We build large machine tools in two halls, and move tooling and assemblies between them by forklift and tug.
We want driverless flatbed vehicles for this work, 20 a year, made by a heavy steel fabricator with its own machine shop.

1. The vehicle carries 10,000 kg and runs on batteries.
2. The load surface is flat, at least 3,000 x 1,650 mm, with no holes, handles or hatches. A full load may stand on four feet of 150 x 150 mm, anywhere in the middle 3,000 mm of the length.
3. The load's centre of gravity may lie 500 mm off the middle lengthwise and 150 mm crosswise at once, and 450 mm above the surface.
4. It is at most 4,000 mm long, 2,200 mm wide and 500 mm high, and turns round between columns 4.5 m apart.
5. It does at least 0.9 m/s on the level, fully laden. It also climbs, and holds on with the power off, the 5 degree ramp that joins the halls.
6. Our concrete floors wave by up to 15 mm in 3 m. It must keep its grip on them, laden or empty.
7. It finds its way without wires or tape in the floor, and stops for people on any side. There is a stop button at each end.
8. No hand or foot can reach a wheel. On a level floor the gap under the sides is at most 25 mm.
9. Supply is 24 V with 6 kW of drive power, as on our tugs. One charge lasts an eight-hour shift, half of it moving.
10. Protection is IP44, against coolant and cleaning water.
11. A dead vehicle can be towed and lifted with our M24 eye bolts. Our crane lifts 3,000 kg.
12. The maker's mills and lathes take work up to 2 m long. No dies or moulds will be made for this order.

The designer's answer:

**What ten tonnes does to the wheels**

I allow 2,100 kg for the empty vehicle, so it weighs 12,100 x 9.81 = 118.7 kN laden. On 5 degrees the slope pulls back 10.3 kN, and rolling at 2% adds 2.4 kN. A full load on four feet puts 24.5 kN on each if its centre lies midway between them. With the feet at the surface's corners and the centre 500 and 150 off, the worst foot bears 24.5 x (1 + 500/1,425) x (1 + 150/750) = 40 kN.

**Turning between the columns**

With a fixed drive axle near one end, 1,380 from the middle, the far corner sweeps a circle of about 6.5 m. Two drive wheels at mid-length, run at opposite speeds, turn the vehicle about its own centre. At 3,500 x 2,000 with 100 corner radii, that circle is 3.96 m. Four casters carry the ends.

**Grip, laden and empty**

- *Six wheels on a rigid frame:* in a 15 mm dip the drive wheels hang free.
- *Sprung drive wheels:* at friction 0.6 the ramp needs 12.7 / 0.6 = 21 kN on them. The whole empty vehicle weighs 20.6 kN, so such springs would leave its casters with nothing.
- *Rockers:* chosen. Each side has two arms, joined by a pin over the drive axle. One carries the drive and a caster, the other the second caster.

The pivots stand 920 from the drive axle and 460 from the casters, so each drive wheel and each caster takes a sixth of the weight, 19.8 kN. The ramp then needs friction of about 0.32 on average, and 0.35 at the wheel that its own thrust lightens. The arms swing 1.2 degrees each way, which lets a drive wheel move 29 mm off the casters' line.

With the load's centre at the brief's limit, the heavy side bears 49.05 x (1 + 150/675) + 10.3 = 70.2 kN. Its heavier pivot bears 70.2/2 + 98.1 x 500/1,840/2 = 48.4 kN. A caster then takes up to 35 kN, and the heavier drive wheel up to 70.2 x 0.56/1.48 = 27 kN of its 35.

The arms are 150 x 150 x 5 tube. With the caster trailing outward, bending at the pivot is 48.4 x 0.92 x 0.56/1.48 = 16.8 kN m. That gives about 135 MPa at the bored section, before counting the boss and the 8 mm doublers that lead the twist into it.

**Casters under a low deck**

One 200 x 100 wheel is rated 24.5 kN, too little for 35. A single 300 wheel would lift the swivel housing's top from 395 to 495, through the deck. Twin 200 wheels carry 49 kN. Each fork turns on two taper roller bearings.

**Drives that fit under the beams**

Each drive wheel has a 3 kW motor (16.5 N m, 35 peak) and a 64:1 planetary reducer.

| At each drive wheel | Needs, N m | Has, N m |
|---|---|---|
| Climb 5 degrees | 12.7 kN x 0.15/2 = 950 | 990 rated |
| Swing the casters into a spot turn | about 1,400, to be tested | 2,100 peak |
| Hold on 5 degrees | 10.3 kN x 0.15/2 = 773 | 23 x 64 = 1,472, brake |

The reducer is rated 1,100 N m, 2,200 peak. The hub runs on two taper roller bearings either side of the wheel's middle plane, on a hollow spindle. A splined sleeve passes through the spindle and brings only torque. The motors lie 25 mm under the main beams, and the rockers' swing takes 20 of that.

**Frame and deck**

Two 200 x 100 x 8 beams carry the deck. With the whole load at mid-length and 150 mm off the middle, the nearer beam carries 98.1 x (0.5 + 150/840) = 67 kN and sees 67 x 1.84/4 = 31 kN m, about 145 MPa.

A bare 10 mm deck over a bay some 740 square would sag about 8 mm under one foot (0.127 P b²/(E t³)), so 15 x 60 ribs cross the bays. A hatch would break the plain surface. Instead the whole deck lies loose, located by four pegs, and comes off with lifting magnets.

The frame is too long for the mills. Its pivot lugs are therefore bored as loose plates and welded in line on a mandrel, and shim packs take up the scatter. The rockers are under 2 m, so their seats are machined after welding.

**Seeing out without letting hands in**

Scanners on top or outside would be hit by loads. Two 270 degree scanners at opposite corners look out through a slot 52 high, between an upper band and a skirt, and also guide the vehicle. A folded liner backs the slot along the sides, and guards stand in front of the casters. The skirt ends 20 above the floor.

**Pieces, materials and processes**

At 20 a year almost everything is cut, folded, turned or welded.

| Pieces | Material | Process, and what it asks |
|---|---|---|
| Frame plates, lugs, forks, rocker plates | S355 | laser-cut, a few folded; machined only at seats, bores and threads |
| Beams, rocker tubes | S355 hollow section | sawn, drilled |
| Deck | S355, 10 mm | laser-cut; edge ground as a 3 mm bevel, too long to mill |
| Band, skirt, liners | S235, 3 to 5 mm | laser-cut, folded or rolled; butt seams ground flush |
| Electrical box, battery tray | S235, 2 and 3 mm | laser-cut, folded |
| Hubs, spindles, swivel housings | C45 | turned from hollow bar |
| Kingpins, axles, drive sleeves | 42CrMo4 | turned; sleeves then splined |
| Pivot and link pins | 42CrMo4 | turned, hardened, ground |
| Link blocks | phosphor bronze | turned, slotted |
| Brake adapters, chassis plate | aluminium 6061-T6 | turned; laser-cut |
| Brake covers | aluminium 1050-H14 | spun |
| Busbars | copper | laser-cut, tinned |

Motors, reducers, brakes, encoders, wheels, bearings, scanners, battery and controls are bought.

**Power and cables**

The battery holds 840 Ah at 25.6 V. Rolling at 1 m/s takes 2.4 kW, or about 120 A with losses. Four hours of that is 480 Ah, and the controls add about 80. Traction current runs in 70 mm² cable through an isolator, a 300 A fuse and two contactors. Cables pass through lined windows in the cross members, and hang in slack loops to the rockers.

To tow a dead vehicle, the isolator is turned off and an outside 24 V, such as a tug's, is plugged in at the rear. A hold-to-run switch in its 8 m lead feeds both brakes directly, with 2 x 40 / 24 = 3.3 A of the socket's 10. A feed through the safety controller would leave them on if that is dead. The vehicle's own stop buttons and scanners don't work meanwhile, so whoever holds the switch walks beside it, and lets go to stop it. Towing is limited to 0.4 m/s, as motors turned faster than 1,750 rpm could give back more than 24 V.

**Assembly and service**

1. Weld and coat the frame, rockers, shell, skirt and deck.
2. Lower the rockers into the frame, shim and pin them.
3. Raise the casters under the rockers and screw them on from above, then fit motors and brakes from between the rockers.
4. Fit the electrical box, battery and scanners.
5. Lower the shell over the frame, raise the skirt from below, lay the cables and set the deck on.

**Verdict on each need**

The model that follows has no skirt and rockers for the ramp's ends as they stand. The buyer's answer on the ramp, asked for below, holds up its release.

| Need | Result |
|---|---|
| 10,000 kg | to be tested; at rest, beams and rocker tubes see 145 and 135 of S355's 355 MPa. Braking, the twist from a drive wheel 180 outside its tube, and the welds' fatigue must be worked out before release |
| Load surface | met: 3,376 x 1,876, less a 110 deep notch at the front |
| Four feet | not shown: the deck's ribs are drawn for 25 kN under a foot. They must be worked out for 40, deepened if too weak, and then tested; no foot may stand beyond the end members |
| Load off centre | wheel ratings met at rest on a flat floor: 35 of 49 kN on a caster, 27 of 35 on a drive wheel. What braking, the ramp and the frame's twist over floor waves add is still to be calculated; grip in a hard brake stop to be tested |
| Size, turning | met: 3,500 x 2,000 x 450; 3.96 m |
| Speed | met: 4,300 rpm / 64 / 60 x 0.942 m = 1.05 m/s |
| Ramp | holding met on brake torque, but the tyres' friction on a wet ramp must be measured against the 0.35 above; climbing to be tested: with a centred load, at 0.43 m/s and the 2,400 kg that the pieces add up to, a wheel needs 977 of its 990 N m. With the load 150 mm off, one wheel pulls 98.1 x (sin 5° + 0.02) x 150/1,590 = 1.0 kN more and needs about 1,130 N m. That is over its rated 990 and the reducer's 1,100, but far below their peaks of 2,100 and 2,200. The motor then heats (1,130/990)² = 1.3 times as much as at its rating, but as it moves only half the shift, at most 0.65 times on average. Motors and inverters must still be tested for heat over the whole ramp, and the reducer's maker must confirm its life. **Its ends missed as they stand** |
| Floor waves | met: 29 mm |
| Guidance, stopping for people | to be tested; a stop button at each end is fitted |
| Reach to wheels | to be tested with probes |
| Gap under sides | met: 20 mm |
| 24 V, 6 kW | met: two 3 kW motors |
| Shift | about 560 of 840 Ah; to be tested |
| IP44 | to be tested |
| Towing, lifting | met: M24 sockets, two at each end for towing, and four for lifting with the deck off; the pieces add up to about 2,400 kg, over my allowance but within the crane. Towing it laden up the ramp takes 12,400 x 9.81 x (sin 5° + 0.02) = 13.0 kN, and each of the two eye bolts holds 17.7 kN straight on. The brakes lift even if the controller is dead. On the ramp the tug must take the upper end, as the vehicle could run down a tug below it |
| Maker's limits | met: the longest weldment milled, a drive rocker, is 1.64 m; no dies or moulds |

The low skirt is the main trade-off. The nose overhangs a trailing caster by 470, so a 2 degree change of grade takes 470 x sin 2° = 16.4 of the 20 mm. Tyres and rockers take up to 3 more, which leaves nothing for the floor's waves. The ramp's ends must therefore be eased in steps of 1 degree, a vehicle's length apart. Each takes 8 mm at the nose, and leaves the rockers 29 - 1,380 x sin 0.5° = 17 mm for waves of 15: will the buyer do that? If not, skirt and rockers must be redrawn, since a sharp 5 degree crest moves a drive wheel 1,380 x sin 2.5° = 60 mm. The vehicle takes no kerb or threshold. For service, four magnets on a spreader beam lift the deck of about 530 kg, as it could sag and peel off a single one. Each is rated for 270 kg on painted 10 mm plate, twice its share of 133. They stand 1,840 x 1,230 apart, over the rocker pivots, since over the main beams they could grip the frame through the plate. The beam comes with the first vehicle. A drive wheel comes off only with the skirt lowered.

design.py (build123d, millimetres) builds the pieces and their assembly, and ends with product, the parts list, where each made piece names the folder of its shop programs. Its other words: bodies: what moves as one, the first standing still; joins: how the copies of a body hold; joints: a tree, each at 0 in the pose drawn; stops: copies that meet at the end of a range; loops: pins that close a linkage; couples: gears, screws, belts and cables; rolls: how it runs on the floor; cables: drawn only; order: each copy with the way it comes from, and how far; show: about six seconds of the product at work; along: threaded on before the wire is fixed; carries: the load of its use; yearly: how many are made in a year; spec: the ratings, loads, sizes and flows of such a product; drives: what moves each axis; tools: tool points with their payload; unit: two parts of one bought reducer or screw. Part 1 of 4:

FILE: design.py
"""Flatbed automated guided vehicle for 10,000 kg: two centre drive wheels and four twin-wheel casters on load-sharing rockers, 24 V."""

import math

from build123d import *


# Envelope and skin
LENGTH, WIDTH, HEIGHT = 3500, 2000, 450
CORNER_R = 100  # in plan
DECK_T, DECK_INSET, DECK_EDGE = 10, 62, 3
DECK_NOTCH, DECK_NOTCH_R = (270, 340), 70  # half widths of the deck's notch at its root and mouth; its blends
RIM_Z = HEIGHT - DECK_T  # top of the band and of the frame
BAND_LOW, SKIN_T, EDGE_R, RIM = 190, 4, 10, 80  # the deck overlaps the band's top flange
CAP_T = 15  # milled top of a corner
SKIRT_LOW, SKIRT_TOP, SKIRT_T, SKIRT_LEG = 20, 138, 5, 170
LINER_T, LINER_INSET, LINER_TOP, LINER_R = 3, 100, 200, 4  # ledge and wall at the back of the scanner slot
PILLAR_Y, PILLAR_W, PILLAR_INSET, PILLAR_T, PAN_L = 255, 190, 65, 4, 145  # two uprights stand in the slot at each end, over a pan
RECESS, RECESS_HALF, RECESS_LEAN, RECESS_R = 110, 176, 45, 4  # depth and height, half width of the panel
PANEL_L = RECESS / math.sin(math.radians(RECESS_LEAN))
CHEEK_L = RECESS - 8  # the cheek's tip is cut back to the rounded edge
POCKET_W, POCKET_H, POCKET_D, POCKET_Z, POCKET_T = 600, 120, 56, 315, 3  # service pocket in the rear band
TAB_T, SHELL_TAB, SKIRT_TAB = 8, (955, 260), (860, 80)  # y and z of the screws that hold shell and skirt
TAB_GAP, TAB_HOLE, TAB_WASHER, TAB_SHIM = 5, 20, (34, 11, 3), 40  # holes and shim packs take up 5 of the weldments' scatter each way
PAN_TOP = SKIRT_LOW + LINER_T  # the skirt is drawn up until its pans bear on the end outriggers' feet, so that a floor can't push it higher
POST_LOW = PAN_TOP + 3  # the uprights back the middle of a pan
HOOD_WELL = 120  # opening in the ledge under a scanner: the skirt can't reach the hood, however it is set

# Controls: places across and up the panel
DISPLAY_AT, DISPLAY_W, DISPLAY_H, DISPLAY_T = (0, 79), 130, 134, 13
DISPLAY_CUT, DISPLAY_SCREWS = (92, 92), (110, 84)
SCREEN, SCREEN_UP, KEY_PITCH, KEY_DOWN, KEYS = (87, 72), 13, 21, 43, 5
STOP_AT, SOCKET_AT, SWITCH_AT = (124, 79), (-130, 114), (-130, 40)
PANEL_D, PANEL_HOLE = 22, 22.3  # IEC 60947-5-1
STOP_COLLAR, STOP_HEAD, STOP_RISE, STOP_TRAVEL, STOP_DEEP = 6, 42, 45, 5, 47
BARREL_D, BARREL_HOLE, STUD_GAP, BARREL_DEEP = 48, 48.5, 26, 60  # isolator and charge socket
REAR_STOP_Y, CHARGE_Y, AERIAL_Y, ISOLATOR_Y, BEACON_Y, RELEASE_Y = -185, -95, 0, 95, 185, 255
CHARGE_H, RELEASE_H, CONTACT_D, PILOT_LEAD = 26, 12, 16, (-17, 7)  # the pilot lead's outlet: place and height
LAMP_X, LAMP_Y, LAMP_Z = 1640, 57, 165  # a second beacon and aerial look ahead from deep in the slot

# Scanners
SCANNER_INSET, SCANNER_D, SCANNER_W, SCANNER_SCREWS = 88, 100, 100, 56
SCANNER_Z = (141, 192, 300)  # tip of the hood, start of the body, mounting face
SCANNER_PLUGS, SCANNER_SHIM = dict(scanner=(-15, 214), data=(15, 230)), 2  # safety signals and Ethernet: across, and height
BRACKET_T, BRACKET_W, BRACKET_SCREWS, BRACKET_SCREW_Z = 6, 96, 56, 360

# Frame
BEAM_W, BEAM_H, BEAM_WALL, BEAM_L, BEAM_Y = 100, 200, 8, 3320, 420
BEAM_IN, BEAM_OUT, BEAM_Z = BEAM_Y - BEAM_W / 2, BEAM_Y + BEAM_W / 2, RIM_Z - BEAM_H / 2
BEARER_WALL, TUBE_CAP_T, VENT = 8, 4, 6
MEMBER_T, MEMBER_X = 10, (290, 1030, 1550)  # centre, caster and end cross members
MEMBER_LOW, MEMBER_HALF, EAR_LOW = 32, 892, 210
END_FACE = MEMBER_X[2] + MEMBER_T / 2
SHELL_GAP = 5  # between the frame's tips and the band
WINDOW_W, WINDOW_H, WINDOW_Z, WINDOW_R = 316, 180, 312, 30  # cable way in each cross member
LIGHTENING = (300, 100, 200, 135)  # length, height, y and z of the holes that lighten the centre and caster members
OUTRIGGER_T, OUTRIGGER_TIP = 8, 100
TIE_Y, TIE_H = 800, 90  # props the deck over a caster, and backs the end outrigger that stands in line with it
WAIST, WAIST_Z, TOE_GAP, TOE_H = 90, (120, 215), 10, 32  # an end outrigger keeps behind the scanners' field; its foot ends just inside the skirt
CABLE_NOTCH = (40, 48)  # in an end outrigger, for a scanner's cables and their plugs
ARCH, GUARD_X = (336, 215, 40), 1630  # width, top and corners of the end member's arch, which a caster's wheels swing through; the guard in front of it
CLEAT, CLEAT_X, CLEAT_DROP, CLEAT_PLAY = 80, 1200, 20, 4  # four cleats on the main beams take the deck's pegs
CLEAT_KEY = 35  # one stands off the pattern, so that the deck goes home one way round only
PEG_D, PEG_L, PEG_LEAD = 40, 50, 8
RIB_T, RIB_H, RIB_TIP, RIB_TAPER, RIB_GAP, RIB_X, RIB_Y = 15, 60, 15, 120, 10, (575, 825), 780  # between the end members the deck bears 25 kN on any foot of 150 x 150
FLOOR_T, FLOOR_Z, FLOOR_HALF, FLOOR_LIP, FLOOR_R = 6, 40, 385, 65, 8
FLOOR_X, FLOOR_L = (MEMBER_X[0] + MEMBER_X[1]) / 2, MEMBER_X[1] - MEMBER_X[0] - MEMBER_T
FLOOR_TOP = FLOOR_Z + FLOOR_T
FLOOR_WINDOW = (340, 460, 40, 110)  # lightens the floor under the battery's tray: length, width, corners, and how far ahead of the middle
LIFT_BLOCK, LIFT_X, LIFT_DROP = (60, 80), 740, 8  # a socket stands just under the deck, so that an eye bolt's ring turns clear over the main beam
TOW_L, TOW_TAP, TOW_HOLE = 140, (45, 62), 64  # two sockets at each end take towing eyes; depths of thread and hole; the holes in the bands
TOOLING_D = 6.6  # holes that hold a plate in the welding fixture and on the mill
CABLE_CLEAT_X, SCANNER_CLEAT_Y, SCANNER_CLEAT_Z, CLEAT_EYE = (-870, -660, -450), (300, 750), 249, (27, 12)  # the eye: from the screw, from the wall
HORN_AT = (-250, 110)  # tapped hole in the end members, for the horn or the antistatic strap

# Casters
CASTER_X, CASTER_Y, TRAIL = 1380, 615, 100
CASTER_D, CASTER_W, CASTER_SLEEVE, CASTER_TREAD, CASTER_CAMBER = 200, 100, 106, 15, 5  # a crowned tread swivels on a patch 50 wide
AXLE_D, AXLE_HEAD, AXLE_THREAD = 40, (52, 12, 46), (20, 34)  # head: diameter, height, across flats
AXLE_WASHER = (50, 21, 6)  # DIN 6340, hardened: it bridges the cheek's bore under a nut tightened to 150 N m
FORK_T, CROWN_T, CROWN_Z, CROWN, CHEEK_TOP = 15, 25, 218, (276, 170), 110  # crown: diameter, and length between its flats
PAD_FACE = 1  # seats on weldments are faced so deep after welding
AXLE_SHIM, FORK_SHIM = (50, 1), 2  # DIN 988: between the twin wheels; a pack of 0.5 to 3.5 inside each cheek takes up the welded fork's scatter
KINGPIN_SPIGOT, SPIGOT_L, KINGPIN_FLANGE, KINGPIN_PCD, KINGPIN_LAND = 40, 8, (140, 18), 112, (90, 17)
SWIVEL_BEARING = dict(bore=60, od=110, t=23.75, b=22, c=19, roller=11.8, n=19, angle=14.93, lean=13.13, apex=-170.2, s=187.2)  # ISO 355 30212
SWIVEL_SPAN, SWIVEL_BORE = 38, 98  # the shoulder between the two cups
HOUSING_D, HOUSING_FLANGE, HOUSING_SCREWS, HOUSING_H = 135, (220, 22), (156, 90), 132
KINGPIN_Z, CROWN_SEAT = CROWN_Z + CROWN_T - PAD_FACE, KINGPIN_FLANGE[0] + 4
HOUSING_Z = KINGPIN_Z + KINGPIN_FLANGE[1] + 3
SWIVEL_Z = KINGPIN_Z + KINGPIN_FLANGE[1] + KINGPIN_LAND[1] + SWIVEL_BEARING["t"]  # back of the lower cup
SWIVEL_NUT_Z = SWIVEL_Z + SWIVEL_SPAN + SWIVEL_BEARING["t"]
PAD_T, PAD_W, PAD_ENDS, GUSSET_T, GUSSET_LAP = 25, 230, (-126, 120), 10, 150
PAD_Z, PAD_SEAT = HOUSING_Z + HOUSING_FLANGE[1] - PAD_FACE, HOUSING_FLANGE[0] + 4

# Rockers. Each side has two, joined over the drive axle by a pin in a sliding block: one carries the drive wheel and a caster, the idler
# the other caster. Whatever the load, the drive wheels bear a third of it: laden, each of them and each caster bears 20 kN.
# The load's centre keeps within 500 above the deck, and within an ellipse about its middle that reaches 800 along and 250 across at 10,000 kg,
# 1,000 and 350 at 4,000 kg, and 1,500 and 550 at 1,500 kg. With 10,000 kg at that limit and both brakes on, the far end's casters keep 5 kN;
# a caster bears 43 kN of its 49 at most, and a drive wheel 12 to 30 of its 35.
WHEEL_D, WHEEL_W, WHEEL_Y, TREAD = 300, 120, 795, 22  # with the skirt off, a wheel slides off its hub inside the band, with 10 to spare
AXLE_Z, PIVOT_X, PIVOT_Z = WHEEL_D / 2, 920, 335
SWING = 1.2  # degrees each way: the drive wheel follows the floor 29 off the casters' line; under a misplaced load the stop bears before the skirt grounds
ROCKER_STOP, STOP_SEAT, LINK_GAP = (120, 35, 25), (29, 10), 5  # the link pin ends beside the main beam, between two blocks; radius and depth of their seats
ARM_W, ARM_WALL, ARM_FROM, IDLER_FROM, IDLER_CAP_T = 150, 5, 90, 165, 15
WELD_LAND = 8  # the idler's cap stands so far out of its tube, for a fillet of 5 all round
ARM_TO = CASTER_X + PAD_ENDS[0] - TUBE_CAP_T
NOTCH_R, CENTRE_NOTCH, CRADLE_NOTCH = 20, (ARM_W + 40, 236), (ARM_W + 16, 248)  # the rockers lie clear in notches: corner, width and floor
CRADLE = 2 * (MEMBER_X[1] - MEMBER_T / 2 - PIVOT_X)  # a pivot's lugs span from a side outrigger to the caster member
CRADLE_KNEE, CRADLE_FLOOR, DRAIN_D = (800, 130), (390, 745), 20  # y and z of the outrigger's lower corner; y of the edges of the plate that boxes the cradle
OUTRIGGER_X = PIVOT_X - CRADLE / 2 - OUTRIGGER_T / 2
PLATE_T, PLATE_Y, PLATE_R, PLATE_ENDS = 20, CASTER_Y + ARM_W / 2, 115, (265, 135)  # wheel plate and lugs
INNER_T, BRACE_X, BRACE_H, BRACE_DROP = 10, 112, 170, 13  # an inner plate and two braces box the reducer in; one brace stands lower, under the tongue
PIN_D, BOSS_D, BOSS_L, BUSH_D, BUSH_L, BUSH_FLANGE = 50, 80, 170, 60, 40, (75, 5)
DOUBLER, DOUBLER_T = (190, 120, 40), 8  # a plate on each side of a tube leads its twist from the corners into the boss: length, height, corners
DOUBLER_BEVEL = 7  # the weld's groove round the boss
STOP_REACH = round(PIVOT_X * math.sin(math.radians(SWING)) + PIN_D / 2, 1)  # from the link pin's axis to the seat of each stop
PIVOT_SHIM, END_PLAY = (62, 3), 0.25  # DIN 988: a pack of 1 to 5 beside each bush takes up the welded lugs' scatter, and leaves this play
LUG_Y, LUG_Z = BOSS_L / 2 + BUSH_FLANGE[1] + END_PLAY + PIVOT_SHIM[1], (RIM_Z - BEAM_H - PIVOT_Z, 70)  # from the rocker's middle to a lug; its edges from the pin
PIN_SLOT, PIN_ENDS = (8.5, 8.6, 0.5), (2, 17)  # the keeper's slot, DIN 15058; how far a pin stands out at each end
PULLER = (10, 15, 22)  # thread that the pin is drawn by: size, depth, depth of the drill's point
KEEPER, KEEPER_SCREWS = (100, 40, 8), 64
TONGUE_T, TONGUE_H, TONGUE_NOSE = 25, 150, 45
TAIL_L, TAIL_PLAY, ARM_BORE = 120, 1.5, ARM_W - 2 * ARM_WALL  # the tongue's tail runs through the cap, and lies on the floor of the idler's tube
PLUG_WELD, PLUG_WELDS = 20, (35, 95)  # holes in the tube's top and bottom, through which the tail is welded; from the tube's end
TONGUE_SLOT, TAIL_NOTCH = TONGUE_T + 2, (70, 90)  # raw plate to EN 10029 is up to 1.3 over its thickness; depth and mouth of the tail's vee
SLIDER_D, SLIDER_FLATS, SLIDER_FLANGE, SLIDER_NECK = 84, 70, 8, TONGUE_T + 2.5
SLIDER_L, FORK_ROOT, FORK_ROOT_R = SLIDER_NECK + 2 * SLIDER_FLANGE, 46, 15  # the tongue's slot ends so far behind the pin
BAY, SIDE_BAY = 2 * MEMBER_X[0] - MEMBER_T, (MEMBER_X[0] + MEMBER_T / 2, OUTRIGGER_X - OUTRIGGER_T / 2)

# Drives
SPINDLE_Y, SPINDLE_L = PLATE_Y + PLATE_T - PAD_FACE, 141
SPINDLE_SPIGOT, SPINDLE_FLANGE, SPINDLE_PCD, SPINDLE_LAND, SPINDLE_BORE = (165, 8), (220, 18), 192, 100, 63
HUB_BEARING = dict(bore=80, od=140, t=28.25, b=26, c=22, roller=14.1, n=21, angle=16.0, lean=14.2, apex=-203.0, s=224.3)  # ISO 355 30216
HUB_SPAN, HUB_D, HUB_Y, HUB_L, HUB_TAP = 20, 180, WHEEL_Y - 52, 113, (18, 25)
HUB_FLANGE, WHEEL_PCD, WEB_Y, WEB_T = (220, 18), 198, WHEEL_Y + 8, 16
SLEEVE_D, SLEEVE_Y, SLEEVE_FLANGE, SLEEVE_PCD, SLEEVE_MOUTH, SLEEVE_SINK = 60, SPINDLE_Y + 3, 10, 158, 50, 18
SEAL_W = 12
REDUCER_D, REDUCER_L, REDUCER_NOSE, REDUCER_PILOT, REDUCER_PCD, RATIO = 180, 200, (160, 16), 110, 136, 64
OUTPUT_D, OUTPUT_L, SPLINE, SPLINE_PLAY = 42, 87, (8, 48, 8), 0.2  # ISO 14 spline 8 x 42 x 48: teeth, outside, width; it floats in the sleeve
REDUCER_Y = SPINDLE_Y - SPINDLE_SPIGOT[1]
MOTOR_W, MOTOR_L, MOTOR_FLANGE, MOTOR_PILOT, MOTOR_PCD = 130, 290, 14, 110, 145
MOTOR_Y = REDUCER_Y - REDUCER_L
SHAFT_D, SHAFT_END, SHAFT_KEY, MOTOR_BEARING = 25, (24, 50), (8, 3.3), (52, 15, 10)  # 6205: outside, width, depth in the shield
TERMINAL_Y, TERMINAL_Z, TERMINAL_PITCH = 270, 256, 24  # cable side of the motor's terminal box
ADAPTER_D, ADAPTER_T, ADAPTER_PCD, ADAPTER_BORE, ADAPTER_SINK, LEAD_R = 168, 18, 90, 60, 14, 78.5
ADAPTER_SEAT, ADAPTER_HOLE = 5, 45  # depth of the pilot bore; the shaft's way through
BRAKE_D, BRAKE_L, BRAKE_PCD, BRAKE_STACK = 148, 63.9, 132, (9, 10, 8, 0.3)  # flange, disc, armature, air gap
BRAKE_Y = MOTOR_Y - MOTOR_L - ADAPTER_T
ENCODER_D, ENCODER_L, ENCODER_BORE, TETHER_T, ENCODER_GAP = 58, 38, 12, 1, 10  # the gap gives room to the clamp ring and the tether
ENCODER_Y, PLUG_R, PLUG_Z = BRAKE_Y - BRAKE_L - ENCODER_GAP, 55, (14, 42)  # angled M12 plug: its cable's distance from the axis; socket and outlet
COVER_T, COVER_L, COVER_R, COVER_LAP, COVER_HOLE = 1.5, 138, 12, 16, 22  # the hole passes an M12 plug

# Battery
BATTERY, BATTERY_POST = (660, 600, 260), 26  # 8 x 3 cells of 280 Ah; height of the terminals' axes
TRAY_T, TRAY_LIP, STRAP_W, STRAP_X, STRAP_Y = 3, 50, 50, 130, 335
CUSHION, BATTERY_GAP, CUSHION_Y = (100, 36, 8), 5.5, 200  # sponge rubber, squeezed by 31%
BATTERY_TOP = FLOOR_TOP + TRAY_T + BATTERY[2]

# Electrical box
BOX_X, BOX_L, BOX_W, BOX_H, BOX_T, BOX_FLANGE = 690, 540, 650, 305, 2, 26
GASKET_T, GASKET_GAP, SPACER_D, LID_LIP = 5, 3.5, 10, 18  # the lid stops on spacers, with the foam squeezed by 30%
CHASSIS, CHASSIS_BOLTS = (520, 620, 12), (490, 590)
CHASSIS_TOP = FLOOR_TOP + BOX_T + CHASSIS[2]
GLAND_PITCH, GLAND_ROWS = 38, (248, 288, 326)
POWER_D, PHASE_D, SIGNAL_D, LINK_D, WIRE_D = 16, 12, 7, 5, 4  # 70 and 35 mm2, screened multicore, patch cables, single leads
BEND = 4  # radius of a cable's bends, in diameters
GLAND_SIZES = {POWER_D: (25, 30, 30), PHASE_D: (20, 25, 27), SIGNAL_D: (16, 19, 23)}  # thread, spanner, height
POST_H, BAR_T, BAR_W, LUG_OFFSET, LUG_H = 82, 4, 24, 19, 34  # all power terminals stand level
SIGNAL_H = POST_H + 30  # signal sockets stand above all live metal
TANG_T, CONTROL_FUSE = 1, (28, 22)  # the control supply's terminals; its fuse's distance from the screw, and height
INVERTER_AT, INVERTER, INVERTER_SCREWS = (BOX_X - 135, 95), (180, 140, 70), (164, 124)
PHASE_X, MINUS_X, PLUS_X = BOX_X - 190, BOX_X - 125, BOX_X - 73
CONTACTOR_X, CONTACTOR_POSTS, CONTACTOR_SCREWS, LINK = BOX_X + 30, 50, 100, 90
FUSE_POSTS, FUSE_SCREWS, FUSE_BODY = 61, 110, 32  # ANL fuse, on M8 posts
COMPUTER_AT, COMPUTER, COMPUTER_SCREWS = (BOX_X - 135, -240), (180, 110, 55), (166, 80)
RAIL_X, RAIL_Y, RAIL_L, RAIL_SCREWS = BOX_X + 145, -70, 380, 340  # EN 60715, 35 x 7.5
MODULE, MODULES = (100, 110), dict(converter=(55, 55), safety=(-50, 135), switch=(-150, 45), radio=(-205, 45))  # y and width on the rail
BOARD_AT, BOARD, BOARD_SCREWS, STANDOFF, HEADER_H = (BOX_X - 125, 240), (160, 120, 1.6), (150, 110), 10, 10
BOARD_PLUGS = dict(supply=(-55, 32), computer=(-25, 32), safety=(5, 32), network=(35, 32), orders=(58, 0), release=(-18, 50), tow=(20, 50),
                   relays=(-40, -15), left_brake=(-62, -32), right_brake=(-41, -32), horn=(-16, -32), front_beacon=(10, -32), beacon=(36, -32))

# Fits, off the shaft
SLIP, RUN, PILOT, PRESS = 0.05, 0.06, 0.2, 0.06
JIG_PLAY = 0.2  # in the holes of two plates that are welded in line on a mandrel
CONE_FIT, SPACER_WALL = 0.02, 5  # g6: the nut draws a taper bearing's inner rings tight on their spacer, which keeps inside their cages
BEARING_SHIM = 1  # a pack of 0.5 to 2 on the spacer, in steps of 0.05, sets the pair's play
SWIVEL_SHIM_D, HUB_SHIM_D = (size["bore"] + 2 * SPACER_WALL for size in (SWIVEL_BEARING, HUB_BEARING))
LEAD = 1  # lead-in chamfer
RELIEF, AXLE_RELIEF = (5, 3), (4, 3.6)  # thread reliefs, DIN 76: width, and how far under the thread's diameter

# Standard screws: pitch, head diameter, key, clearance hole; lock nuts: across flats, thread height, height
SCREW = {3: (0.5, 5.5, 2.5, 3.4), 4: (0.7, 7, 3, 4.5), 5: (0.8, 8.5, 4, 5.5), 6: (1, 10, 5, 6.6), 8: (1.25, 13, 6, 9),
         10: (1.5, 16, 8, 11), 12: (1.75, 18, 10, 13.5), 16: (2, 24, 14, 18)}
NUT = {20: (30, 18, 24)}
WELD_NUT = {8: (14, 6.5, 10.5), 10: (17, 8, 12.5)}  # across flats, height, hole for the pilot

UP = (Align.CENTER, Align.CENTER, Align.MIN)
CUT = Mode.SUBTRACT


def clear(d):
    return SCREW[d][3]


def circle_of(pcd, count, start=0):
    return [(pcd / 2 * math.cos(math.radians(start + 360 * k / count)), pcd / 2 * math.sin(math.radians(start + 360 * k / count))) for k in range(count)]


def corners_of(across, along, at=(0, 0)):
    return [(at[0] + i * across / 2, at[1] + j * along / 2) for i in (-1, 1) for j in (-1, 1)]


def pair(at, gap):
    return [(at[0] - gap / 2, at[1]), (at[0] + gap / 2, at[1])]


def disc(d, z0, z1, mode=Mode.ADD, at=((0, 0),), plane=Plane.XY):
    """Round bosses or holes from z0 to z1 over the plane."""
    with Locations(*[plane * Pos(x, y, z0) for x, y in at]):
        Cylinder(d / 2, z1 - z0, align=UP, mode=mode)


def block(x0, x1, y0, y1, z0, z1, mode=Mode.ADD):
    with Locations(((x0 + x1) / 2, (y0 + y1) / 2, (z0 + z1) / 2)):
        Box(abs(x1 - x0), abs(y1 - y0), abs(z1 - z0), mode=mode)


def hexagon(af, z0, z1, mode=Mode.ADD):
    with BuildSketch(Plane.XY.offset(z0)) as sketch:
        RegularPolygon(af / 2, 6, major_radius=False)
    extrude(sketch.sketch, z1 - z0, mode=mode)


def rims(builder, *places):
    """The round edges of these diameters and heights."""
    return [e for e in builder.edges().filter_by(GeomType.CIRCLE) for d, z in places if abs(e.radius - d / 2) < 0.1 and abs(e.arc_center.Z - z) < 0.01]


def corner_near(sketch, *points):
    return [sketch.vertices().sort_by_distance(point)[0] for point in points]


def folded(line, t, r, plane=Plane.XY):
    """Section of a folded sheet: one face follows the line, the metal lies to its left, r is the inside radius."""
    points = [Vector(*p) for p in line]
    ways = [(b - a).normalized() for a, b in zip(points, points[1:])]
    lefts = [Vector(-w.Y, w.X) for w in ways]
    other = [p + (a + b) * (t / (1 + a.dot(b))) for p, a, b in zip(points, lefts[:1] + lefts, lefts + lefts[-1:])]
    with BuildSketch() as section:
        Polygon(*points, *other[::-1], align=None)
        for p, q, a, b in zip(points[1:], other[1:], ways, ways[1:]):
            outer, inner = (p, q) if a.cross(b).Z > 0 else (q, p)
            fillet(corner_near(section, outer), r + t)
            fillet(corner_near(section, inner), r)
    return plane * section.sketch


# Skin

def make_deck(edge=DECK_EDGE):
    half = LENGTH / 2 - DECK_INSET
    notch = [(half - RECESS, -DECK_NOTCH[0]), (half, -DECK_NOTCH[1]), (half, DECK_NOTCH[1]), (half - RECESS, DECK_NOTCH[0])]
    with BuildPart() as deck:
        with BuildSketch() as plan:
            RectangleRounded(2 * half, WIDTH - 2 * DECK_INSET, CORNER_R - DECK_INSET)
            Polygon(*notch, align=None, mode=CUT)
            fillet(corner_near(plan, *notch), DECK_NOTCH_R)
        extrude(amount=DECK_T)
        if edge:  # the soft top edge is ground as a bevel, since no mill takes the plate
            chamfer(deck.edges().group_by(Axis.Z)[-1], edge)
    return deck.part


def make_band(length, rim=RIM):
    """A straight length of the yellow band: outer face at y = 0, top flange toward +y."""
    high = RIM_Z - BAND_LOW
    with BuildPart() as band:
        extrude(folded([(rim, high), (0, high), (0, 0)], SKIN_T, EDGE_R - SKIN_T, Plane.YZ), length / 2, both=True)
    return band.part


def make_side_band():
    return make_band(LENGTH - 2 * CORNER_R)


TOW_Y = [side * (BEAM_OUT + LIFT_BLOCK[0] / 2) for side in (1, -1)]


def make_front_band():
    high, half = RIM_Z - BAND_LOW, WIDTH / 2 - CORNER_R
    lean = math.radians(RECESS_LEAN)
    foot = RECESS_HALF + SKIN_T * math.sin(lean)  # the opening meets the recess's back edges, and the weld fills the vee
    deep = RECESS + SKIN_T / 2
    mouth = foot + (deep - EDGE_R) * math.sin(lean)
    with BuildPart() as band:
        add(make_band(2 * half, RIM + RECESS))
        with BuildSketch(Plane.XY.offset(high)):  # the flange is wide only behind the recess
            Polygon((DECK_NOTCH[0] + 20, RIM + RECESS), (DECK_NOTCH[1] + 20, RIM), (half, RIM), (half, RIM + RECESS), align=None)
            mirror(about=Plane.YZ)
        extrude(amount=-SKIN_T, mode=CUT)
        with BuildSketch(Plane.XY.offset(high)):
            Polygon((-mouth, 0), (mouth, 0), (mouth, EDGE_R), (foot, deep), (-foot, deep), (-mouth, EDGE_R), align=None)
        extrude(amount=-EDGE_R, mode=CUT)
        with BuildSketch(Plane.XZ):
            Polygon((-foot, high - deep), (foot, high - deep), (mouth, high - EDGE_R), (-mouth, high - EDGE_R), align=None)
        extrude(amount=-SKIN_T, mode=CUT)
        disc(TOW_HOLE, -SKIN_T, 0, CUT, [(y, BEAM_Z - BAND_LOW) for y in TOW_Y], Plane.XZ)
    return band.part


def make_rear_band():
    with BuildPart() as band:
        add(make_band(WIDTH - 2 * CORNER_R))
        z = POCKET_Z - BAND_LOW
        block(-POCKET_W / 2, POCKET_W / 2, 0, SKIN_T, z - POCKET_H / 2, z + POCKET_H / 2, CUT)
        disc(TOW_HOLE, -SKIN_T, 0, CUT, [(y, BEAM_Z - BAND_LOW) for y in TOW_Y], Plane.XZ)
    return band.part


def make_corner_wall():
    with BuildPart() as wall:
        with BuildSketch():
            Circle(CORNER_R)
            Circle(CORNER_R - SKIN_T, mode=CUT)
            Rectangle(CORNER_R, CORNER_R, align=Align.MIN, mode=Mode.INTERSECT)
        extrude(amount=RIM_Z - CAP_T - BAND_LOW)
    return wall.part


def make_corner_cap():
    with BuildPart() as cap:
        with BuildSketch():
            Circle(CORNER_R)
            Circle(CORNER_R - RIM, mode=CUT)
            Rectangle(CORNER_R, CORNER_R, align=Align.MIN, mode=Mode.INTERSECT)
        extrude(amount=CAP_T)
        fillet(rims(cap, (2 * CORNER_R, CAP_T)), EDGE_R)
    return cap.part


def make_control_recess():
    """The sloping panel, face at z = 0 and y up the slope, with its two flared cheeks."""
    lean = math.radians(RECESS_LEAN)
    out, rise = RECESS_HALF + CHEEK_L * math.cos(lean), CHEEK_L * math.sin(lean)
    zone = RECESS_R * math.tan(lean / 2)
    edge = zone * math.sin(lean)
    section = folded([(out, rise), (RECESS_HALF, 0), (-RECESS_HALF, 0), (-out, rise)], SKIN_T, RECESS_R, Plane.XZ.offset(-PANEL_L / 2))
    with BuildPart() as recess:
        extrude(section, PANEL_L / 2 - edge, both=True)
        for side in (1, -1):
            way = Vector(side * math.cos(lean), 0, math.sin(lean))
            with BuildSketch(Plane((side * RECESS_HALF, PANEL_L / 2, 0), way, way.cross(Vector(0, 1, 0)))):
                Polygon((zone, PANEL_L / 2 - edge), (CHEEK_L, PANEL_L / 2 - rise), (CHEEK_L, PANEL_L / 2), align=None)
                mirror(about=Plane.XZ)
            extrude(amount=SKIN_T, both=True, mode=CUT)
        with BuildSketch():
            with Locations(DISPLAY_AT):
                RectangleRounded(*DISPLAY_CUT, 4)
        extrude(amount=-SKIN_T, mode=CUT)
        disc(clear(4), -SKIN_T, 0, CUT, corners_of(*DISPLAY_SCREWS, DISPLAY_AT))
        disc(PANEL_HOLE, -SKIN_T, 0, CUT, [STOP_AT, SOCKET_AT, SWITCH_AT])
    return recess.part


def make_rear_pocket():
    """A tray behind the rear band, face at z = 0."""
    t, deep = POCKET_T, POCKET_D - SKIN_T
    with BuildPart() as pocket:
        for plane, half, other in ((Plane.XZ, POCKET_W / 2, POCKET_H / 2), (Plane.YZ, POCKET_H / 2, POCKET_W / 2)):
            extrude(folded([(half, deep), (half, 0), (-half, 0), (-half, deep)], t, t, plane), other - t - 1, both=True)
        disc(PANEL_HOLE, -t, 0, CUT, [(-y, 0) for y in (REAR_STOP_Y, AERIAL_Y, BEACON_Y, RELEASE_Y)])
        disc(BARREL_HOLE, -t, 0, CUT, [(-y, 0) for y in (CHARGE_Y, ISOLATOR_Y)])
    return pocket.part


def make_tab(length, hole_from_root):
    """Welded inside the band or the skirt, and screwed to a cross member."""
    with BuildPart() as tab:
        with BuildSketch() as plan:
            Rectangle(length, 60, align=(Align.MIN, Align.CENTER))
            fillet(plan.vertices().group_by(Axis.X)[-1], 10)
            with Locations((hole_from_root, 0)):
                Circle(TAB_HOLE / 2, mode=CUT)
        extrude(amount=TAB_T)
    return tab.part


def make_shell_tab():
    reach = WIDTH / 2 - SKIN_T - SHELL_TAB[0]
    return make_tab(reach + 25, reach)


def make_skirt_tab():
    reach = WIDTH / 2 - SKIRT_T - SKIRT_TAB[0]
    return make_tab(reach + 25, reach)


def make_tab_shim():
    """Slides over its screw once that is started."""
    with BuildPart() as shim:
        Box(TAB_SHIM, TAB_SHIM, TAB_GAP, align=UP)
        disc(clear(10), 0, TAB_GAP, CUT)
        block(-TAB_SHIM, 0, -clear(10) / 2, clear(10) / 2, 0, TAB_GAP, CUT)
    return shim.part


def make_skirt_side():
    with BuildPart() as side:
        Box(LENGTH - 2 * SKIRT_LEG, SKIRT_TOP - SKIRT_LOW, SKIRT_T, align=(Align.CENTER, Align.MIN, Align.MIN))
    return side.part


def make_skirt_end():
    half = WIDTH / 2
    with BuildPart() as end:
        extrude(folded([(-SKIRT_LEG, -half), (0, -half), (0, half), (-SKIRT_LEG, half)], SKIRT_T, CORNER_R - SKIRT_T), SKIRT_TOP - SKIRT_LOW, dir=(0, 0, 1))
    return end.part


def make_side_liner():
    """Ledge and wall that close the scanner slot: the skirt's outer face at y = 0, its top at z = 0."""
    wall = LINER_INSET + LINER_T
    with BuildPart() as liner:
        extrude(folded([(SKIRT_T, -LINER_T), (wall, -LINER_T), (wall, LINER_TOP - SKIRT_TOP)], LINER_T, LINER_R, Plane.YZ), LENGTH / 2 - SKIRT_LEG, both=True)
    return liner.part


def make_end_pan():
    """Closes the skirt's end from below, ahead of the casters' sweep."""
    with BuildPart() as pan:
        with BuildSketch() as plan:
            Rectangle(PAN_L, WIDTH - 2 * SKIRT_T, align=(Align.MAX, Align.CENTER))
            fillet(plan.vertices().group_by(Axis.X)[-1], CORNER_R - SKIRT_T)
        extrude(amount=LINER_T)
    return pan.part


def make_slot_post():
    """A channel on the end member, its face at x = 0; it stands in the scanner slot."""
    deep, half = LENGTH / 2 - PILLAR_INSET - END_FACE, PILLAR_W / 2
    with BuildPart() as upright:
        extrude(folded([(-deep, -half), (0, -half), (0, half), (-deep, half)], PILLAR_T, FLOOR_R), LINER_TOP - POST_LOW, dir=(0, 0, 1))
    return upright.part


def make_lamp_plate():
    """Closes the gap between the front uprights, in their shadow from the scanner; drawn about its lamps."""
    half = PILLAR_Y - PILLAR_W / 2
    with BuildPart() as plate:
        block(-half, half, POST_LOW - LAMP_Z, LINER_TOP - LAMP_Z, 0, POCKET_T)
        disc(PANEL_HOLE, 0, POCKET_T, CUT, pair((0, 0), 2 * LAMP_Y))
    return plate.part


def make_corner_ledge():
    """The slot's floor round a corner, drawn about the corner's centre."""
    r, back = CORNER_R - SKIRT_T, CORNER_R - SKIRT_LEG
    with BuildPart() as ledge:
        with BuildSketch() as plan:
            Polygon((back, back), (r, back), (r, r), (back, r), align=None)
            fillet(corner_near(plan, (r, r)), r)
        extrude(amount=LINER_T)
    return ledge.part


def make_scanner_ledge():
    with BuildPart() as ledge:
        add(make_corner_ledge())
        disc(HOOD_WELL, 0, LINER_T, CUT, [(CORNER_R - SCANNER_INSET, CORNER_R - SCANNER_INSET)])
    return ledge.part


GUARD_Y = (PILLAR_Y + PILLAR_W / 2, TIE_Y - MEMBER_T / 2)


def make_caster_guard():
    """From an upright to an end outrigger, so that no hand reaches a caster through the scanner slot."""
    with BuildPart() as guard:
        Box(GUARD_Y[1] - GUARD_Y[0], LINER_TOP - POST_LOW, LINER_T, align=(Align.CENTER, Align.MIN, Align.MIN))
    return guard.part


# Controls and sensors, bought

def display_outline(inset=0):
    w, h = DISPLAY_W / 2 - inset, DISPLAY_H / 2 - inset
    with BuildSketch() as outline:
        with BuildLine():
            ThreePointArc((w - 3, h - 4), (0, h), (3 - w, h - 4))
            ThreePointArc((3 - w, h - 4), (-w, 5), (2 - w, 13 - h))
            ThreePointArc((2 - w, 13 - h), (0, -h), (w - 2, 13 - h))
            ThreePointArc((w - 2, 13 - h), (w, 5), (w - 3, h - 4))
        make_face()
        fillet(outline.vertices(), 8 - inset)
    return outline.sketch


DISPLAY_KEYS = [(KEY_PITCH * (k - KEYS // 2), -KEY_DOWN) for k in range(KEYS)]


def make_display_case():
    with BuildPart() as case:
        extrude(display_outline(), DISPLAY_T - 3)
        with BuildSketch():
            RectangleRounded(DISPLAY_CUT[0] - 2, DISPLAY_CUT[1] - 2, 4)
        extrude(amount=-22)
        disc(15, -32, -22, at=[(GLAND_PITCH / 2, 10)])  # M12 socket
        disc(4, 0, 8, CUT, corners_of(*DISPLAY_SCREWS))
    return case.part


def make_display_bezel():
    with BuildPart() as bezel:
        extrude(display_outline(1), 3)
        chamfer(bezel.edges().group_by(Axis.Z)[-1], 2)
        block(-SCREEN[0] / 2, SCREEN[0] / 2, SCREEN_UP - SCREEN[1] / 2, SCREEN_UP + SCREEN[1] / 2, 0, 3, CUT)
        with BuildSketch():
            with Locations(*DISPLAY_KEYS):
                RectangleRounded(16, 13, 4)
        extrude(amount=3, mode=CUT)
    return bezel.part


def make_display_screen():
    with BuildPart() as screen:
        Box(*SCREEN, 2, align=UP)
    return screen.part


def make_display_key():
    with BuildPart() as key:
        with BuildSketch():
            RectangleRounded(16, 13, 4)
        extrude(amount=4.5)
        chamfer(key.edges().group_by(Axis.Z)[-1], 1)
    return key.part


def make_legend_plate():
    with BuildPart() as plate:
        disc(70, 0, 1)
        disc(PANEL_HOLE, 0, 1, CUT)
    return plate.part


def make_stop_body():
    with BuildPart() as body:
        disc(29.5, 0, STOP_COLLAR)
        fillet(rims(body, (29.5, STOP_COLLAR)), 1.2)
        disc(PANEL_D, -13, 0)
        disc(18.3, -2, STOP_COLLAR, CUT)  # the head's stem slides here
    return body.part


def make_stop_head():
    low = STOP_COLLAR + STOP_TRAVEL
    with BuildPart() as head:
        with Locations((0, 0, low)):
            Cone(STOP_HEAD / 2 - 3, STOP_HEAD / 2, STOP_RISE - low - 8, align=UP)
        disc(STOP_HEAD, STOP_RISE - 8, STOP_RISE)
        fillet(rims(head, (STOP_HEAD, STOP_RISE)), 3)
        disc(18.1, STOP_TRAVEL - 2, low)
    return head.part


def make_stop_contacts():
    with BuildPart() as contacts:
        with BuildSketch(Plane.XY.offset(-13)):
            RectangleRounded(32, 38, 5)  # sealed box with two opening contacts
        extrude(amount=22 - STOP_DEEP)
        disc(15, -STOP_DEEP, 9 - STOP_DEEP)  # M12 socket
    return contacts.part


def make_ring_nut(d):
    with BuildPart() as nut:
        disc(d + 9, 0, 6)
        disc(3, 0, 6, CUT, circle_of(d + 9, 12))
        disc(d, 0, 6, CUT)
    return nut.part


def make_panel_unit(d, high, edge, barrel=PANEL_D, deep=40):
    """A round bezel on a threaded barrel, with its plug behind."""
    with BuildPart() as unit:
        disc(d, 0, high)
        fillet(rims(unit, (d, high)), edge)
        disc(barrel, -16, 0)
        disc(barrel - 3, -deep, -16)
    return unit.part


def make_key_switch():
    with BuildPart() as switch:
        add(make_panel_unit(54, 8, 4))
        disc(26, 3, 8, CUT)
        disc(14, -14, 3, CUT)
    return switch.part


def make_key_lock():
    with BuildPart() as lock:
        disc(25.8, 3, 11)
        chamfer(rims(lock, (25.8, 11)), 2)
        disc(13.9, -14, 3)
        with BuildSketch(Plane.YZ):
            with Locations((0, 17)):
                RectangleRounded(20, 16, 5)  # the key's bow
        extrude(amount=1.5, both=True)
    return lock.part


def make_service_socket():
    with BuildPart() as socket:
        add(make_panel_unit(58, 6, 1.5))
        block(-14, 14, 22, 36, 0, 11)  # hinge of the cap
        disc(24, 1, 6, CUT)
        block(-6, 6, -5, 5, -10, 6, CUT)  # RJ45
    return socket.part


def make_socket_cap():
    with BuildPart() as cap:
        with BuildSketch():
            with Locations((0, -24)):
                RectangleRounded(26, 24, 8)  # finger tab
        extrude(amount=3)
        disc(52, 0, 5)
        chamfer(rims(cap, (52, 5)), 1)
        block(-26, 26, 22, 26, 0, 5, CUT)
        disc(24, -4, 0)  # sealing plug
    return cap.part


def make_power_unit(high):
    """Bezel and barrel of the isolator or the charge socket, with two cable clamps behind."""
    with BuildPart() as unit:
        add(make_panel_unit(70, high, 3, BARREL_D, BARREL_DEEP - 15))
        disc(19, -BARREL_DEEP, 15 - BARREL_DEEP, at=[(0, -STUD_GAP / 2), (0, STUD_GAP / 2)])
    return unit.part


def make_terminal_boot():
    """Covers a cable clamp of the isolator or the charge socket, from z = 0 along the cable."""
    with BuildPart() as boot:
        disc(24, 0, 40)
        chamfer(rims(boot, (24, 40)), 2)
        disc(18, 0, 15, CUT)  # stretched by 5% over the clamp
        disc(POWER_D, 0, 40, CUT)
    return boot.part


def make_isolator():
    with BuildPart() as isolator:
        add(make_power_unit(12))
        disc(16, -10, 12, CUT)
        disc(22, -10, -6, CUT)
    return isolator.part


def make_isolator_knob():
    with BuildPart() as knob:
        disc(15.9, -10, 12)
        disc(21.5, -10, -6.05)
        disc(46, 12, 18)
        with BuildSketch(Plane.XY.offset(18)):
            SlotOverall(62, 14)
        extrude(amount=20)
    return knob.part


CHARGE_CONTACTS = [(0, -STUD_GAP / 2), (0, STUD_GAP / 2)]


def make_charge_socket():
    with BuildPart() as socket:
        add(make_power_unit(CHARGE_H))
        disc(9, 15 - BARREL_DEEP - PILOT_LEAD[1], 15 - BARREL_DEEP, at=[(PILOT_LEAD[0], 0)])
        disc(CONTACT_D, 0, CHARGE_H, CUT, CHARGE_CONTACTS)
        disc(4, 10, CHARGE_H, CUT, [(PILOT_LEAD[0], y) for y in (-5, 5)])  # pilot contacts
        block(20, 26, -4, 4, 6, CHARGE_H, CUT)  # keyed
    return socket.part


def make_release_socket():
    """Takes the towing lead of a dead vehicle: an outside 24 V through a hold-to-run switch, and a pilot link."""
    with BuildPart() as socket:
        add(make_panel_unit(40, RELEASE_H, 2))
        disc(CONTACT_D, -10, RELEASE_H, CUT)
    return socket.part


def make_sealing_cap(d, plugs):
    with BuildPart() as cap:
        disc(d, 0, 5)
        chamfer(rims(cap, (d, 5)), 1)
        block(-8, 8, -d / 2 - 12, 0, 0, 3)  # finger tab
        disc(CONTACT_D, -6, 0, at=plugs)
    return cap.part


def make_charge_cap():
    return make_sealing_cap(64, CHARGE_CONTACTS)


def make_release_cap():
    return make_sealing_cap(36, [(0, 0)])


def make_beacon():
    return make_panel_unit(52, 40, 18)


def make_aerial():
    return make_panel_unit(46, 30, 8)


def make_scanner_body():
    """Hangs from z = 0, looking along +x."""
    low, half = SCANNER_Z[1] - SCANNER_Z[2], SCANNER_W / 2
    with BuildPart() as body:
        with BuildSketch() as plan:
            Rectangle(SCANNER_W, SCANNER_W)
            fillet(plan.vertices().group_by(Axis.X)[-1], 30)
            fillet(plan.vertices().group_by(Axis.X)[0], 8)
        extrude(amount=low)
        disc(15, -half - 12, -half, at=[(y, z - SCANNER_Z[2]) for y, z in SCANNER_PLUGS.values()], plane=Plane.YZ)  # M12 sockets
        disc(5, -10, 0, CUT, circle_of(SCANNER_SCREWS, 4))
    return body.part


def make_scanner_hood():
    high, r = SCANNER_Z[1] - SCANNER_Z[0], SCANNER_D / 2
    with BuildPart() as hood:
        with BuildSketch(Plane.XZ):
            with BuildLine():
                Polyline((r - 14, high), (0, high), (0, 0), (r - 2, 0))
                ThreePointArc((r - 2, 0), (r - 1, high * 0.4), (r - 14, high))
            make_face()
        revolve(axis=Axis.Z)
    return hood.part


# Frame

def make_tube(w, h, wall, length):
    """EN 10219 hollow section along z."""
    with BuildPart() as tube:
        with BuildSketch():
            RectangleRounded(w, h, 2 * wall)
            RectangleRounded(w - 2 * wall, h - 2 * wall, wall, mode=CUT)
        extrude(amount=length)
    return tube.part


def make_main_beam():
    with BuildPart() as beam:
        add(make_tube(BEAM_W, BEAM_H, BEAM_WALL, BEAM_L))
        disc(6, -BEAM_W / 2, 0, CUT, [(0, BEAM_L / 2 + x) for x in CABLE_CLEAT_X], Plane.YZ)
    return beam.part


def make_deck_bearer():
    """Props the deck over the drives."""
    return make_tube(BEAM_W, BEAM_W, BEARER_WALL, 2 * BEAM_IN)


def make_tube_cap(w, h, wall):
    """Half a wall smaller than its tube all round, for the weld; the hole vents and drains it."""
    with BuildPart() as cap:
        with BuildSketch():
            RectangleRounded(w - wall, h - wall, 1.5 * wall)
            with Locations((0, wall + VENT - h / 2)):
                Circle(VENT / 2, mode=CUT)
        extrude(amount=TUBE_CAP_T)
    return cap.part


def make_beam_cap():
    return make_tube_cap(BEAM_W, BEAM_H, BEAM_WALL)


def make_arm_cap():
    return make_tube_cap(ARM_W, ARM_W, ARM_WALL)


def tip(reach):
    """A plate's end under the band's flange, from below up to the deck."""
    ledge = RIM_Z - SKIN_T
    return [(reach, ledge - 8), (reach - 8, ledge), (reach - RIM + SKIN_T, ledge), (reach - RIM + SKIN_T, RIM_Z)]


def make_member(notch=None):
    """A cross member, x across the vehicle and y up from the floor."""
    reach = WIDTH / 2 - SKIN_T - SHELL_GAP
    with BuildPart() as member:
        with BuildSketch() as plate:
            Polygon((0, MEMBER_LOW), (MEMBER_HALF, MEMBER_LOW), (MEMBER_HALF, EAR_LOW), (reach, EAR_LOW), *tip(reach), (0, RIM_Z), align=None)
            fillet(corner_near(plate, (MEMBER_HALF, MEMBER_LOW), (MEMBER_HALF, EAR_LOW), (reach, EAR_LOW)), 8)
            with Locations((BEAM_Y, RIM_Z)):
                RectangleRounded(BEAM_W + 0.5, 2 * BEAM_H, 2 * BEAM_WALL - 1, mode=CUT)
            if notch:
                with Locations((CASTER_Y, RIM_Z)):
                    RectangleRounded(notch[0], 2 * (RIM_Z - notch[1]), NOTCH_R, mode=CUT)
                with Locations(LIGHTENING[2:]):
                    SlotOverall(*LIGHTENING[:2], mode=CUT)
            else:
                with Locations((CASTER_Y, 0)):
                    RectangleRounded(ARCH[0], 2 * ARCH[1], ARCH[2], mode=CUT)
            with Locations(SHELL_TAB, SKIRT_TAB):
                Circle(10 / 2, mode=CUT)
            mirror(about=Plane.YZ)
            with Locations((0, WINDOW_Z)):
                RectangleRounded(WINDOW_W, WINDOW_H, WINDOW_R, mode=CUT)
        extrude(amount=MEMBER_T)
    return member.part


def make_centre_member():
    return make_member(CENTRE_NOTCH)


def make_caster_member():
    return make_member(CRADLE_NOTCH)


BRACKET_HOLES = [(WIDTH / 2 - SCANNER_INSET + side * BRACKET_SCREWS / 2, BRACKET_SCREW_Z) for side in (-1, 1)]


def make_end_member():
    with BuildPart() as member:
        add(make_member())
        disc(8, 0, MEMBER_T, CUT, [HORN_AT, *BRACKET_HOLES])
        disc(6, 0, MEMBER_T, CUT, [(y, SCANNER_CLEAT_Z) for y in SCANNER_CLEAT_Y])
    return member.part


def make_side_outrigger():
    """The inner wall of a pivot's cradle, drawn like a cross member: it wraps the main beam, and its toe pulls on the floor."""
    reach, lip, (width, floor) = WIDTH / 2 - SKIN_T - SHELL_GAP, FLOOR_HALF, CRADLE_NOTCH
    toe, beam_low = lip - FLOOR_R - FLOOR_T - 6, RIM_Z - BEAM_H
    with BuildPart() as outrigger:
        with BuildSketch() as plate:
            Polygon((toe, MEMBER_LOW), (BEAM_OUT, MEMBER_LOW), CRADLE_KNEE, (reach, RIM_Z - OUTRIGGER_TIP + 30), *tip(reach),
                    (BEAM_OUT, RIM_Z), (BEAM_OUT, beam_low), (lip, beam_low), (lip, FLOOR_Z), (toe, FLOOR_Z), align=None)
            fillet(corner_near(plate, (lip, FLOOR_Z)), FLOOR_R + FLOOR_T)
            fillet(corner_near(plate, (BEAM_OUT, beam_low)), 2 * BEAM_WALL - 1)
            fillet(corner_near(plate, CRADLE_KNEE), 40)
            with Locations((CASTER_Y, RIM_Z)):
                RectangleRounded(width, 2 * (RIM_Z - floor), NOTCH_R, mode=CUT)
        extrude(amount=OUTRIGGER_T)
    return outrigger.part


def make_cradle_floor():
    """Laps under the main beam, and boxes a cradle's two walls and both lugs: a brake stop moves the outer lug 0.12. Drawn under the pivot."""
    with BuildPart() as floor:
        block(-CRADLE / 2, CRADLE / 2, CRADLE_FLOOR[0] - CASTER_Y, CRADLE_FLOOR[1] - CASTER_Y, 0, FLOOR_T)
        disc(DRAIN_D, 0, FLOOR_T, CUT)
    return floor.part


def make_rocker_stop():
    """Drawn about the bottom of its seat, which takes the link pin's end."""
    long, high, t = ROCKER_STOP
    with BuildPart() as stop:
        with BuildSketch():
            with Locations((0, high / 2 - STOP_SEAT[1])):
                RectangleRounded(long, high, 8)
            with Locations((0, -STOP_SEAT[0])):
                Circle(STOP_SEAT[0], mode=CUT)
        extrude(amount=t)
    return stop.part

def make_end_outrigger():
    """Props the deck's end; its foot is the skirt's stop, and the point under which a toe jack lifts the closed vehicle. y is up from the floor."""
    reach, toe = LENGTH / 2 - SKIN_T - SHELL_GAP - END_FACE, LENGTH / 2 - SKIRT_T - TOE_GAP - END_FACE
    waist = [(WAIST, z) for z in WAIST_Z]
    with BuildPart() as outrigger:
        with BuildSketch() as plate:
            Polygon((0, PAN_TOP), (toe, PAN_TOP), (toe, PAN_TOP + TOE_H), *waist, (reach, RIM_Z - OUTRIGGER_TIP), *tip(reach), (0, RIM_Z), align=None)
            fillet(corner_near(plate, *waist), 20)
            with Locations((0, SCANNER_CLEAT_Z - CLEAT_EYE[0])):
                RectangleRounded(2 * CABLE_NOTCH[0], CABLE_NOTCH[1], 15, mode=CUT)
        extrude(amount=MEMBER_T)
    return outrigger.part


def make_bay_tie():
    with BuildPart() as tie:
        Box(MEMBER_X[2] - MEMBER_X[1] - MEMBER_T, TIE_H, OUTRIGGER_T, align=(Align.CENTER, Align.MAX, Align.MIN))
    return tie.part


def make_deck_cleat():
    with BuildPart() as cleat:
        with BuildSketch() as plan:
            Rectangle(CLEAT, CLEAT)
            fillet(plan.vertices().group_by(Axis.Y)[-1], 10)
            Circle((PEG_D + CLEAT_PLAY) / 2, mode=CUT)
        extrude(amount=OUTRIGGER_T)
    return cleat.part


def make_deck_peg():
    with BuildPart() as peg:
        disc(PEG_D, 0, PEG_L)
        chamfer(rims(peg, (PEG_D, PEG_L)), PEG_LEAD)
    return peg.part


def make_deck_rib(span):
    """Welded under the deck, between two walls of the frame."""
    half = span / 2 - RIB_GAP
    with BuildPart() as rib:
        with BuildSketch():
            Polygon((0, 0), (0, -RIB_H), (half - RIB_TAPER, -RIB_H), (half, -RIB_TIP), (half, 0), align=None)
            mirror(about=Plane.YZ)
        extrude(amount=RIB_T)
    return rib.part


def make_long_deck_rib():
    return make_deck_rib(2 * BEAM_IN)


def make_short_deck_rib():
    return make_deck_rib(BAY)


def make_side_deck_rib():
    return make_deck_rib(SIDE_BAY[1] - SIDE_BAY[0])


def make_lifting_socket():
    with BuildPart() as socket:
        Box(LIFT_BLOCK[0], LIFT_BLOCK[0], LIFT_BLOCK[1], align=UP)
        disc(24, 0, LIFT_BLOCK[1], CUT)  # DIN 580 eye bolt M24, with the deck off
    return socket.part


def make_tow_socket():
    with BuildPart() as socket:
        Box(LIFT_BLOCK[0], LIFT_BLOCK[0], TOW_L, align=UP)
        disc(24, TOW_L - TOW_TAP[0], TOW_L, CUT)  # DIN 580 eye bolt M24, through the band
        disc(21, TOW_L - TOW_TAP[1] + 6, TOW_L, CUT)
    return socket.part


STRAP_BOLTS = corners_of(2 * STRAP_X, 2 * STRAP_Y)


def make_floor(holes, d):
    with BuildPart() as floor:
        extrude(folded([(-FLOOR_HALF, FLOOR_LIP), (-FLOOR_HALF, 0), (FLOOR_HALF, 0), (FLOOR_HALF, FLOOR_LIP)], FLOOR_T, FLOOR_R, Plane.YZ), FLOOR_L / 2, both=True)
        disc(WELD_NUT[d][2], 0, FLOOR_T, CUT, holes)
    return floor.part


def make_battery_floor():
    with BuildPart() as floor:
        add(make_floor(STRAP_BOLTS, 10))
        with BuildSketch():
            with Locations((FLOOR_WINDOW[3], 0)):
                RectangleRounded(*FLOOR_WINDOW[:3])
        extrude(amount=FLOOR_T, mode=CUT)
    return floor.part


def make_box_floor():
    return make_floor(corners_of(*CHASSIS_BOLTS, (BOX_X - FLOOR_X, 0)), 8)


KEEPER_H = PIN_D / 2 - KEEPER[2] + KEEPER[1] / 2  # from a pin's axis to its keeper's screws
LUG_TAPS, LUG_TOOLING = pair((0, KEEPER_H), KEEPER_SCREWS), corners_of(170, 70)


def make_pivot_lug():
    """Spans a cradle, and stands on its floor; drawn about the pin."""
    with BuildPart() as lug:
        block(-CRADLE / 2, CRADLE / 2, *LUG_Z, 0, PLATE_T)
        disc(PIN_D + JIG_PLAY, 0, PLATE_T, CUT)
        chamfer(rims(lug, (PIN_D + JIG_PLAY, PLATE_T)), LEAD)
        disc(8, 0, PLATE_T, CUT, LUG_TAPS)
        disc(TOOLING_D, 0, PLATE_T, CUT, LUG_TOOLING)
    return lug.part


def make_edge_guard():
    """Rubber edging that lines a cable window."""
    with BuildPart() as guard:  # a strip cut to length, drawn without its butt joint
        with BuildSketch(Plane.XY.offset(-2.5)):
            RectangleRounded(WINDOW_W + 12, WINDOW_H + 12, WINDOW_R + 6)
            RectangleRounded(WINDOW_W - 6, WINDOW_H - 6, WINDOW_R - 3, mode=CUT)
        extrude(amount=MEMBER_T + 5)
        with BuildSketch():
            RectangleRounded(WINDOW_W + 14, WINDOW_H + 14, WINDOW_R + 7)
            RectangleRounded(WINDOW_W, WINDOW_H, WINDOW_R, mode=CUT)
        extrude(amount=MEMBER_T, mode=CUT)
    return guard.part


def make_cable_cleat():
    along, up = CLEAT_EYE
    with BuildPart() as cleat:
        with BuildSketch(Plane.YZ):
            with Locations((along, up)):
                RectangleRounded(40, 2 * up, 5)
                RectangleRounded(34, 2 * up - 6, 2, mode=CUT)
        extrude(amount=10, both=True)
        block(-10, 10, -8, along, 0, 3)
        disc(clear(6), 0, 3, CUT)
    return cleat.part


def make_scanner_bracket():
    """Drawn about the scanner's axis; shims under it level the scan plane."""
    back = END_FACE - (LENGTH / 2 - SCANNER_INSET)
    up = BRACKET_SCREW_Z - SCANNER_Z[2] - SCANNER_SHIM
    with BuildPart() as bracket:
        extrude(folded([(back, up + 22), (back, 0), (38, 0)], BRACKET_T, 6, Plane.XZ), BRACKET_W / 2, both=True)
        disc(clear(5), 0, BRACKET_T, CUT, circle_of(SCANNER_SCREWS, 4, 45))
        disc(clear(8), back, back + BRACKET_T, CUT, [(side * BRACKET_SCREWS / 2, up) for side in (-1, 1)], Plane.YZ)
    return bracket.part


# Bearings, seals and fasteners, bought

def make_taper_cup(size):
    slope = math.tan(math.radians(size["angle"]))
    with BuildPart() as cup:
        disc(size["od"], 0, size["c"])
        chamfer(rims(cup, (size["od"], 0)), 1.5)
        Cone(0.04 - size["apex"] * slope, 0.04 + (size["c"] - size["apex"]) * slope, size["c"], align=UP, mode=CUT)
    return cup.part


def make_taper_cone(size):
    """Inner ring and rollers; the ring's back is at z = t."""
    t, b, roller, apex = size["t"], size["b"], size["roller"], size["apex"]
    half = math.radians(size["angle"] - size["lean"])
    slope, long = math.tan(math.radians(size["lean"]) - half), 0.68 * b
    low, high = t - 0.87 * b, t - 0.19 * b
    r_low, r_high = (low - apex) * slope + 0.1, (high - apex) * slope + 0.1
    with BuildPart() as cone:
        with BuildSketch(Plane.XZ):
            Polygon((size["bore"] / 2, t - b), (r_low + 0.12 * roller, t - b), (r_low + 0.12 * roller, low), (r_low, low), (r_high, high),
                    (r_high + 0.35 * roller, high), (r_high + 0.35 * roller, t), (size["bore"] / 2 + 2, t), (size["bore"] / 2, t - 2), align=None)
        revolve(axis=Axis.Z)
        with Locations(*[Rot(0, 0, 360 * (k + 0.5) / size["n"]) * Pos(0, 0, apex) * Rot(0, size["lean"], 0) * Pos(0, 0, size["s"]) for k in range(size["n"])]):
            Cone((size["s"] - long / 2) * math.tan(half), (size["s"] + long / 2) * math.tan(half), long)
    return cone.part


def make_bearing_spacer(size, span):
    """Between two inner rings, short by the shim pack that sets the pair's play."""
    outside, bore, long = size["bore"] + 2 * SPACER_WALL, size["bore"] + PILOT, span + 2 * (size["t"] - size["b"]) - BEARING_SHIM
    with BuildPart() as spacer:
        disc(outside, 0, long)
        disc(bore, 0, long, CUT)
        chamfer(rims(spacer, (bore, 0), (bore, long)), LEAD)
    return spacer.part


def make_swivel_spacer():
    return make_bearing_spacer(SWIVEL_BEARING, SWIVEL_SPAN)


def make_hub_spacer():
    return make_bearing_spacer(HUB_BEARING, HUB_SPAN)


def make_ring(outside, bore, width):
    """A washer, or one ring of a ball bearing."""
    with BuildPart() as ring:
        disc(outside, 0, width)
        disc(bore, 0, width, CUT)
    return ring.part


def make_lip_seal(shaft, outside):
    """DIN 3760 A: the air side at z = 0."""
    r, big = shaft / 2, outside / 2
    with BuildPart() as seal:
        with BuildSketch(Plane.XZ):
            Polygon((r + 2, 0), (big, 0), (big, SEAL_W), (big - 2.5, SEAL_W), (big - 2.5, 2.5), (r + 4, 2.5), (r + 4, 10), (r + 1, 10), (r, 8.5), (r, 8), align=None)
        revolve(axis=Axis.Z)
    return seal.part


def make_end_cap(d, high):
    with BuildPart() as cap:
        disc(d, 0, high)
        disc(d - 5, 0, high - 2.5, CUT)
    return cap.part


def make_slotted_nut(d, outside, high):
    """DIN 981, with a locking insert."""
    with BuildPart() as nut:
        disc(outside, 0, high)
        chamfer(rims(nut, (outside, 0)), 3)
        with PolarLocations(outside / 2, 4):
            Box(6, 8, high, align=UP, mode=CUT)
        disc(d, 0, high, CUT)
    return nut.part


def make_screw(d, length):
    """ISO 4762."""
    _, head, key, _ = SCREW[d]
    with BuildPart() as screw:
        disc(d, -length, 0)
        disc(head, 0, d)
        chamfer(rims(screw, (head, d), (d, -length)), min(d / 10, 0.6))
        hexagon(key, 0.45 * d, d, CUT)
    return screw.part
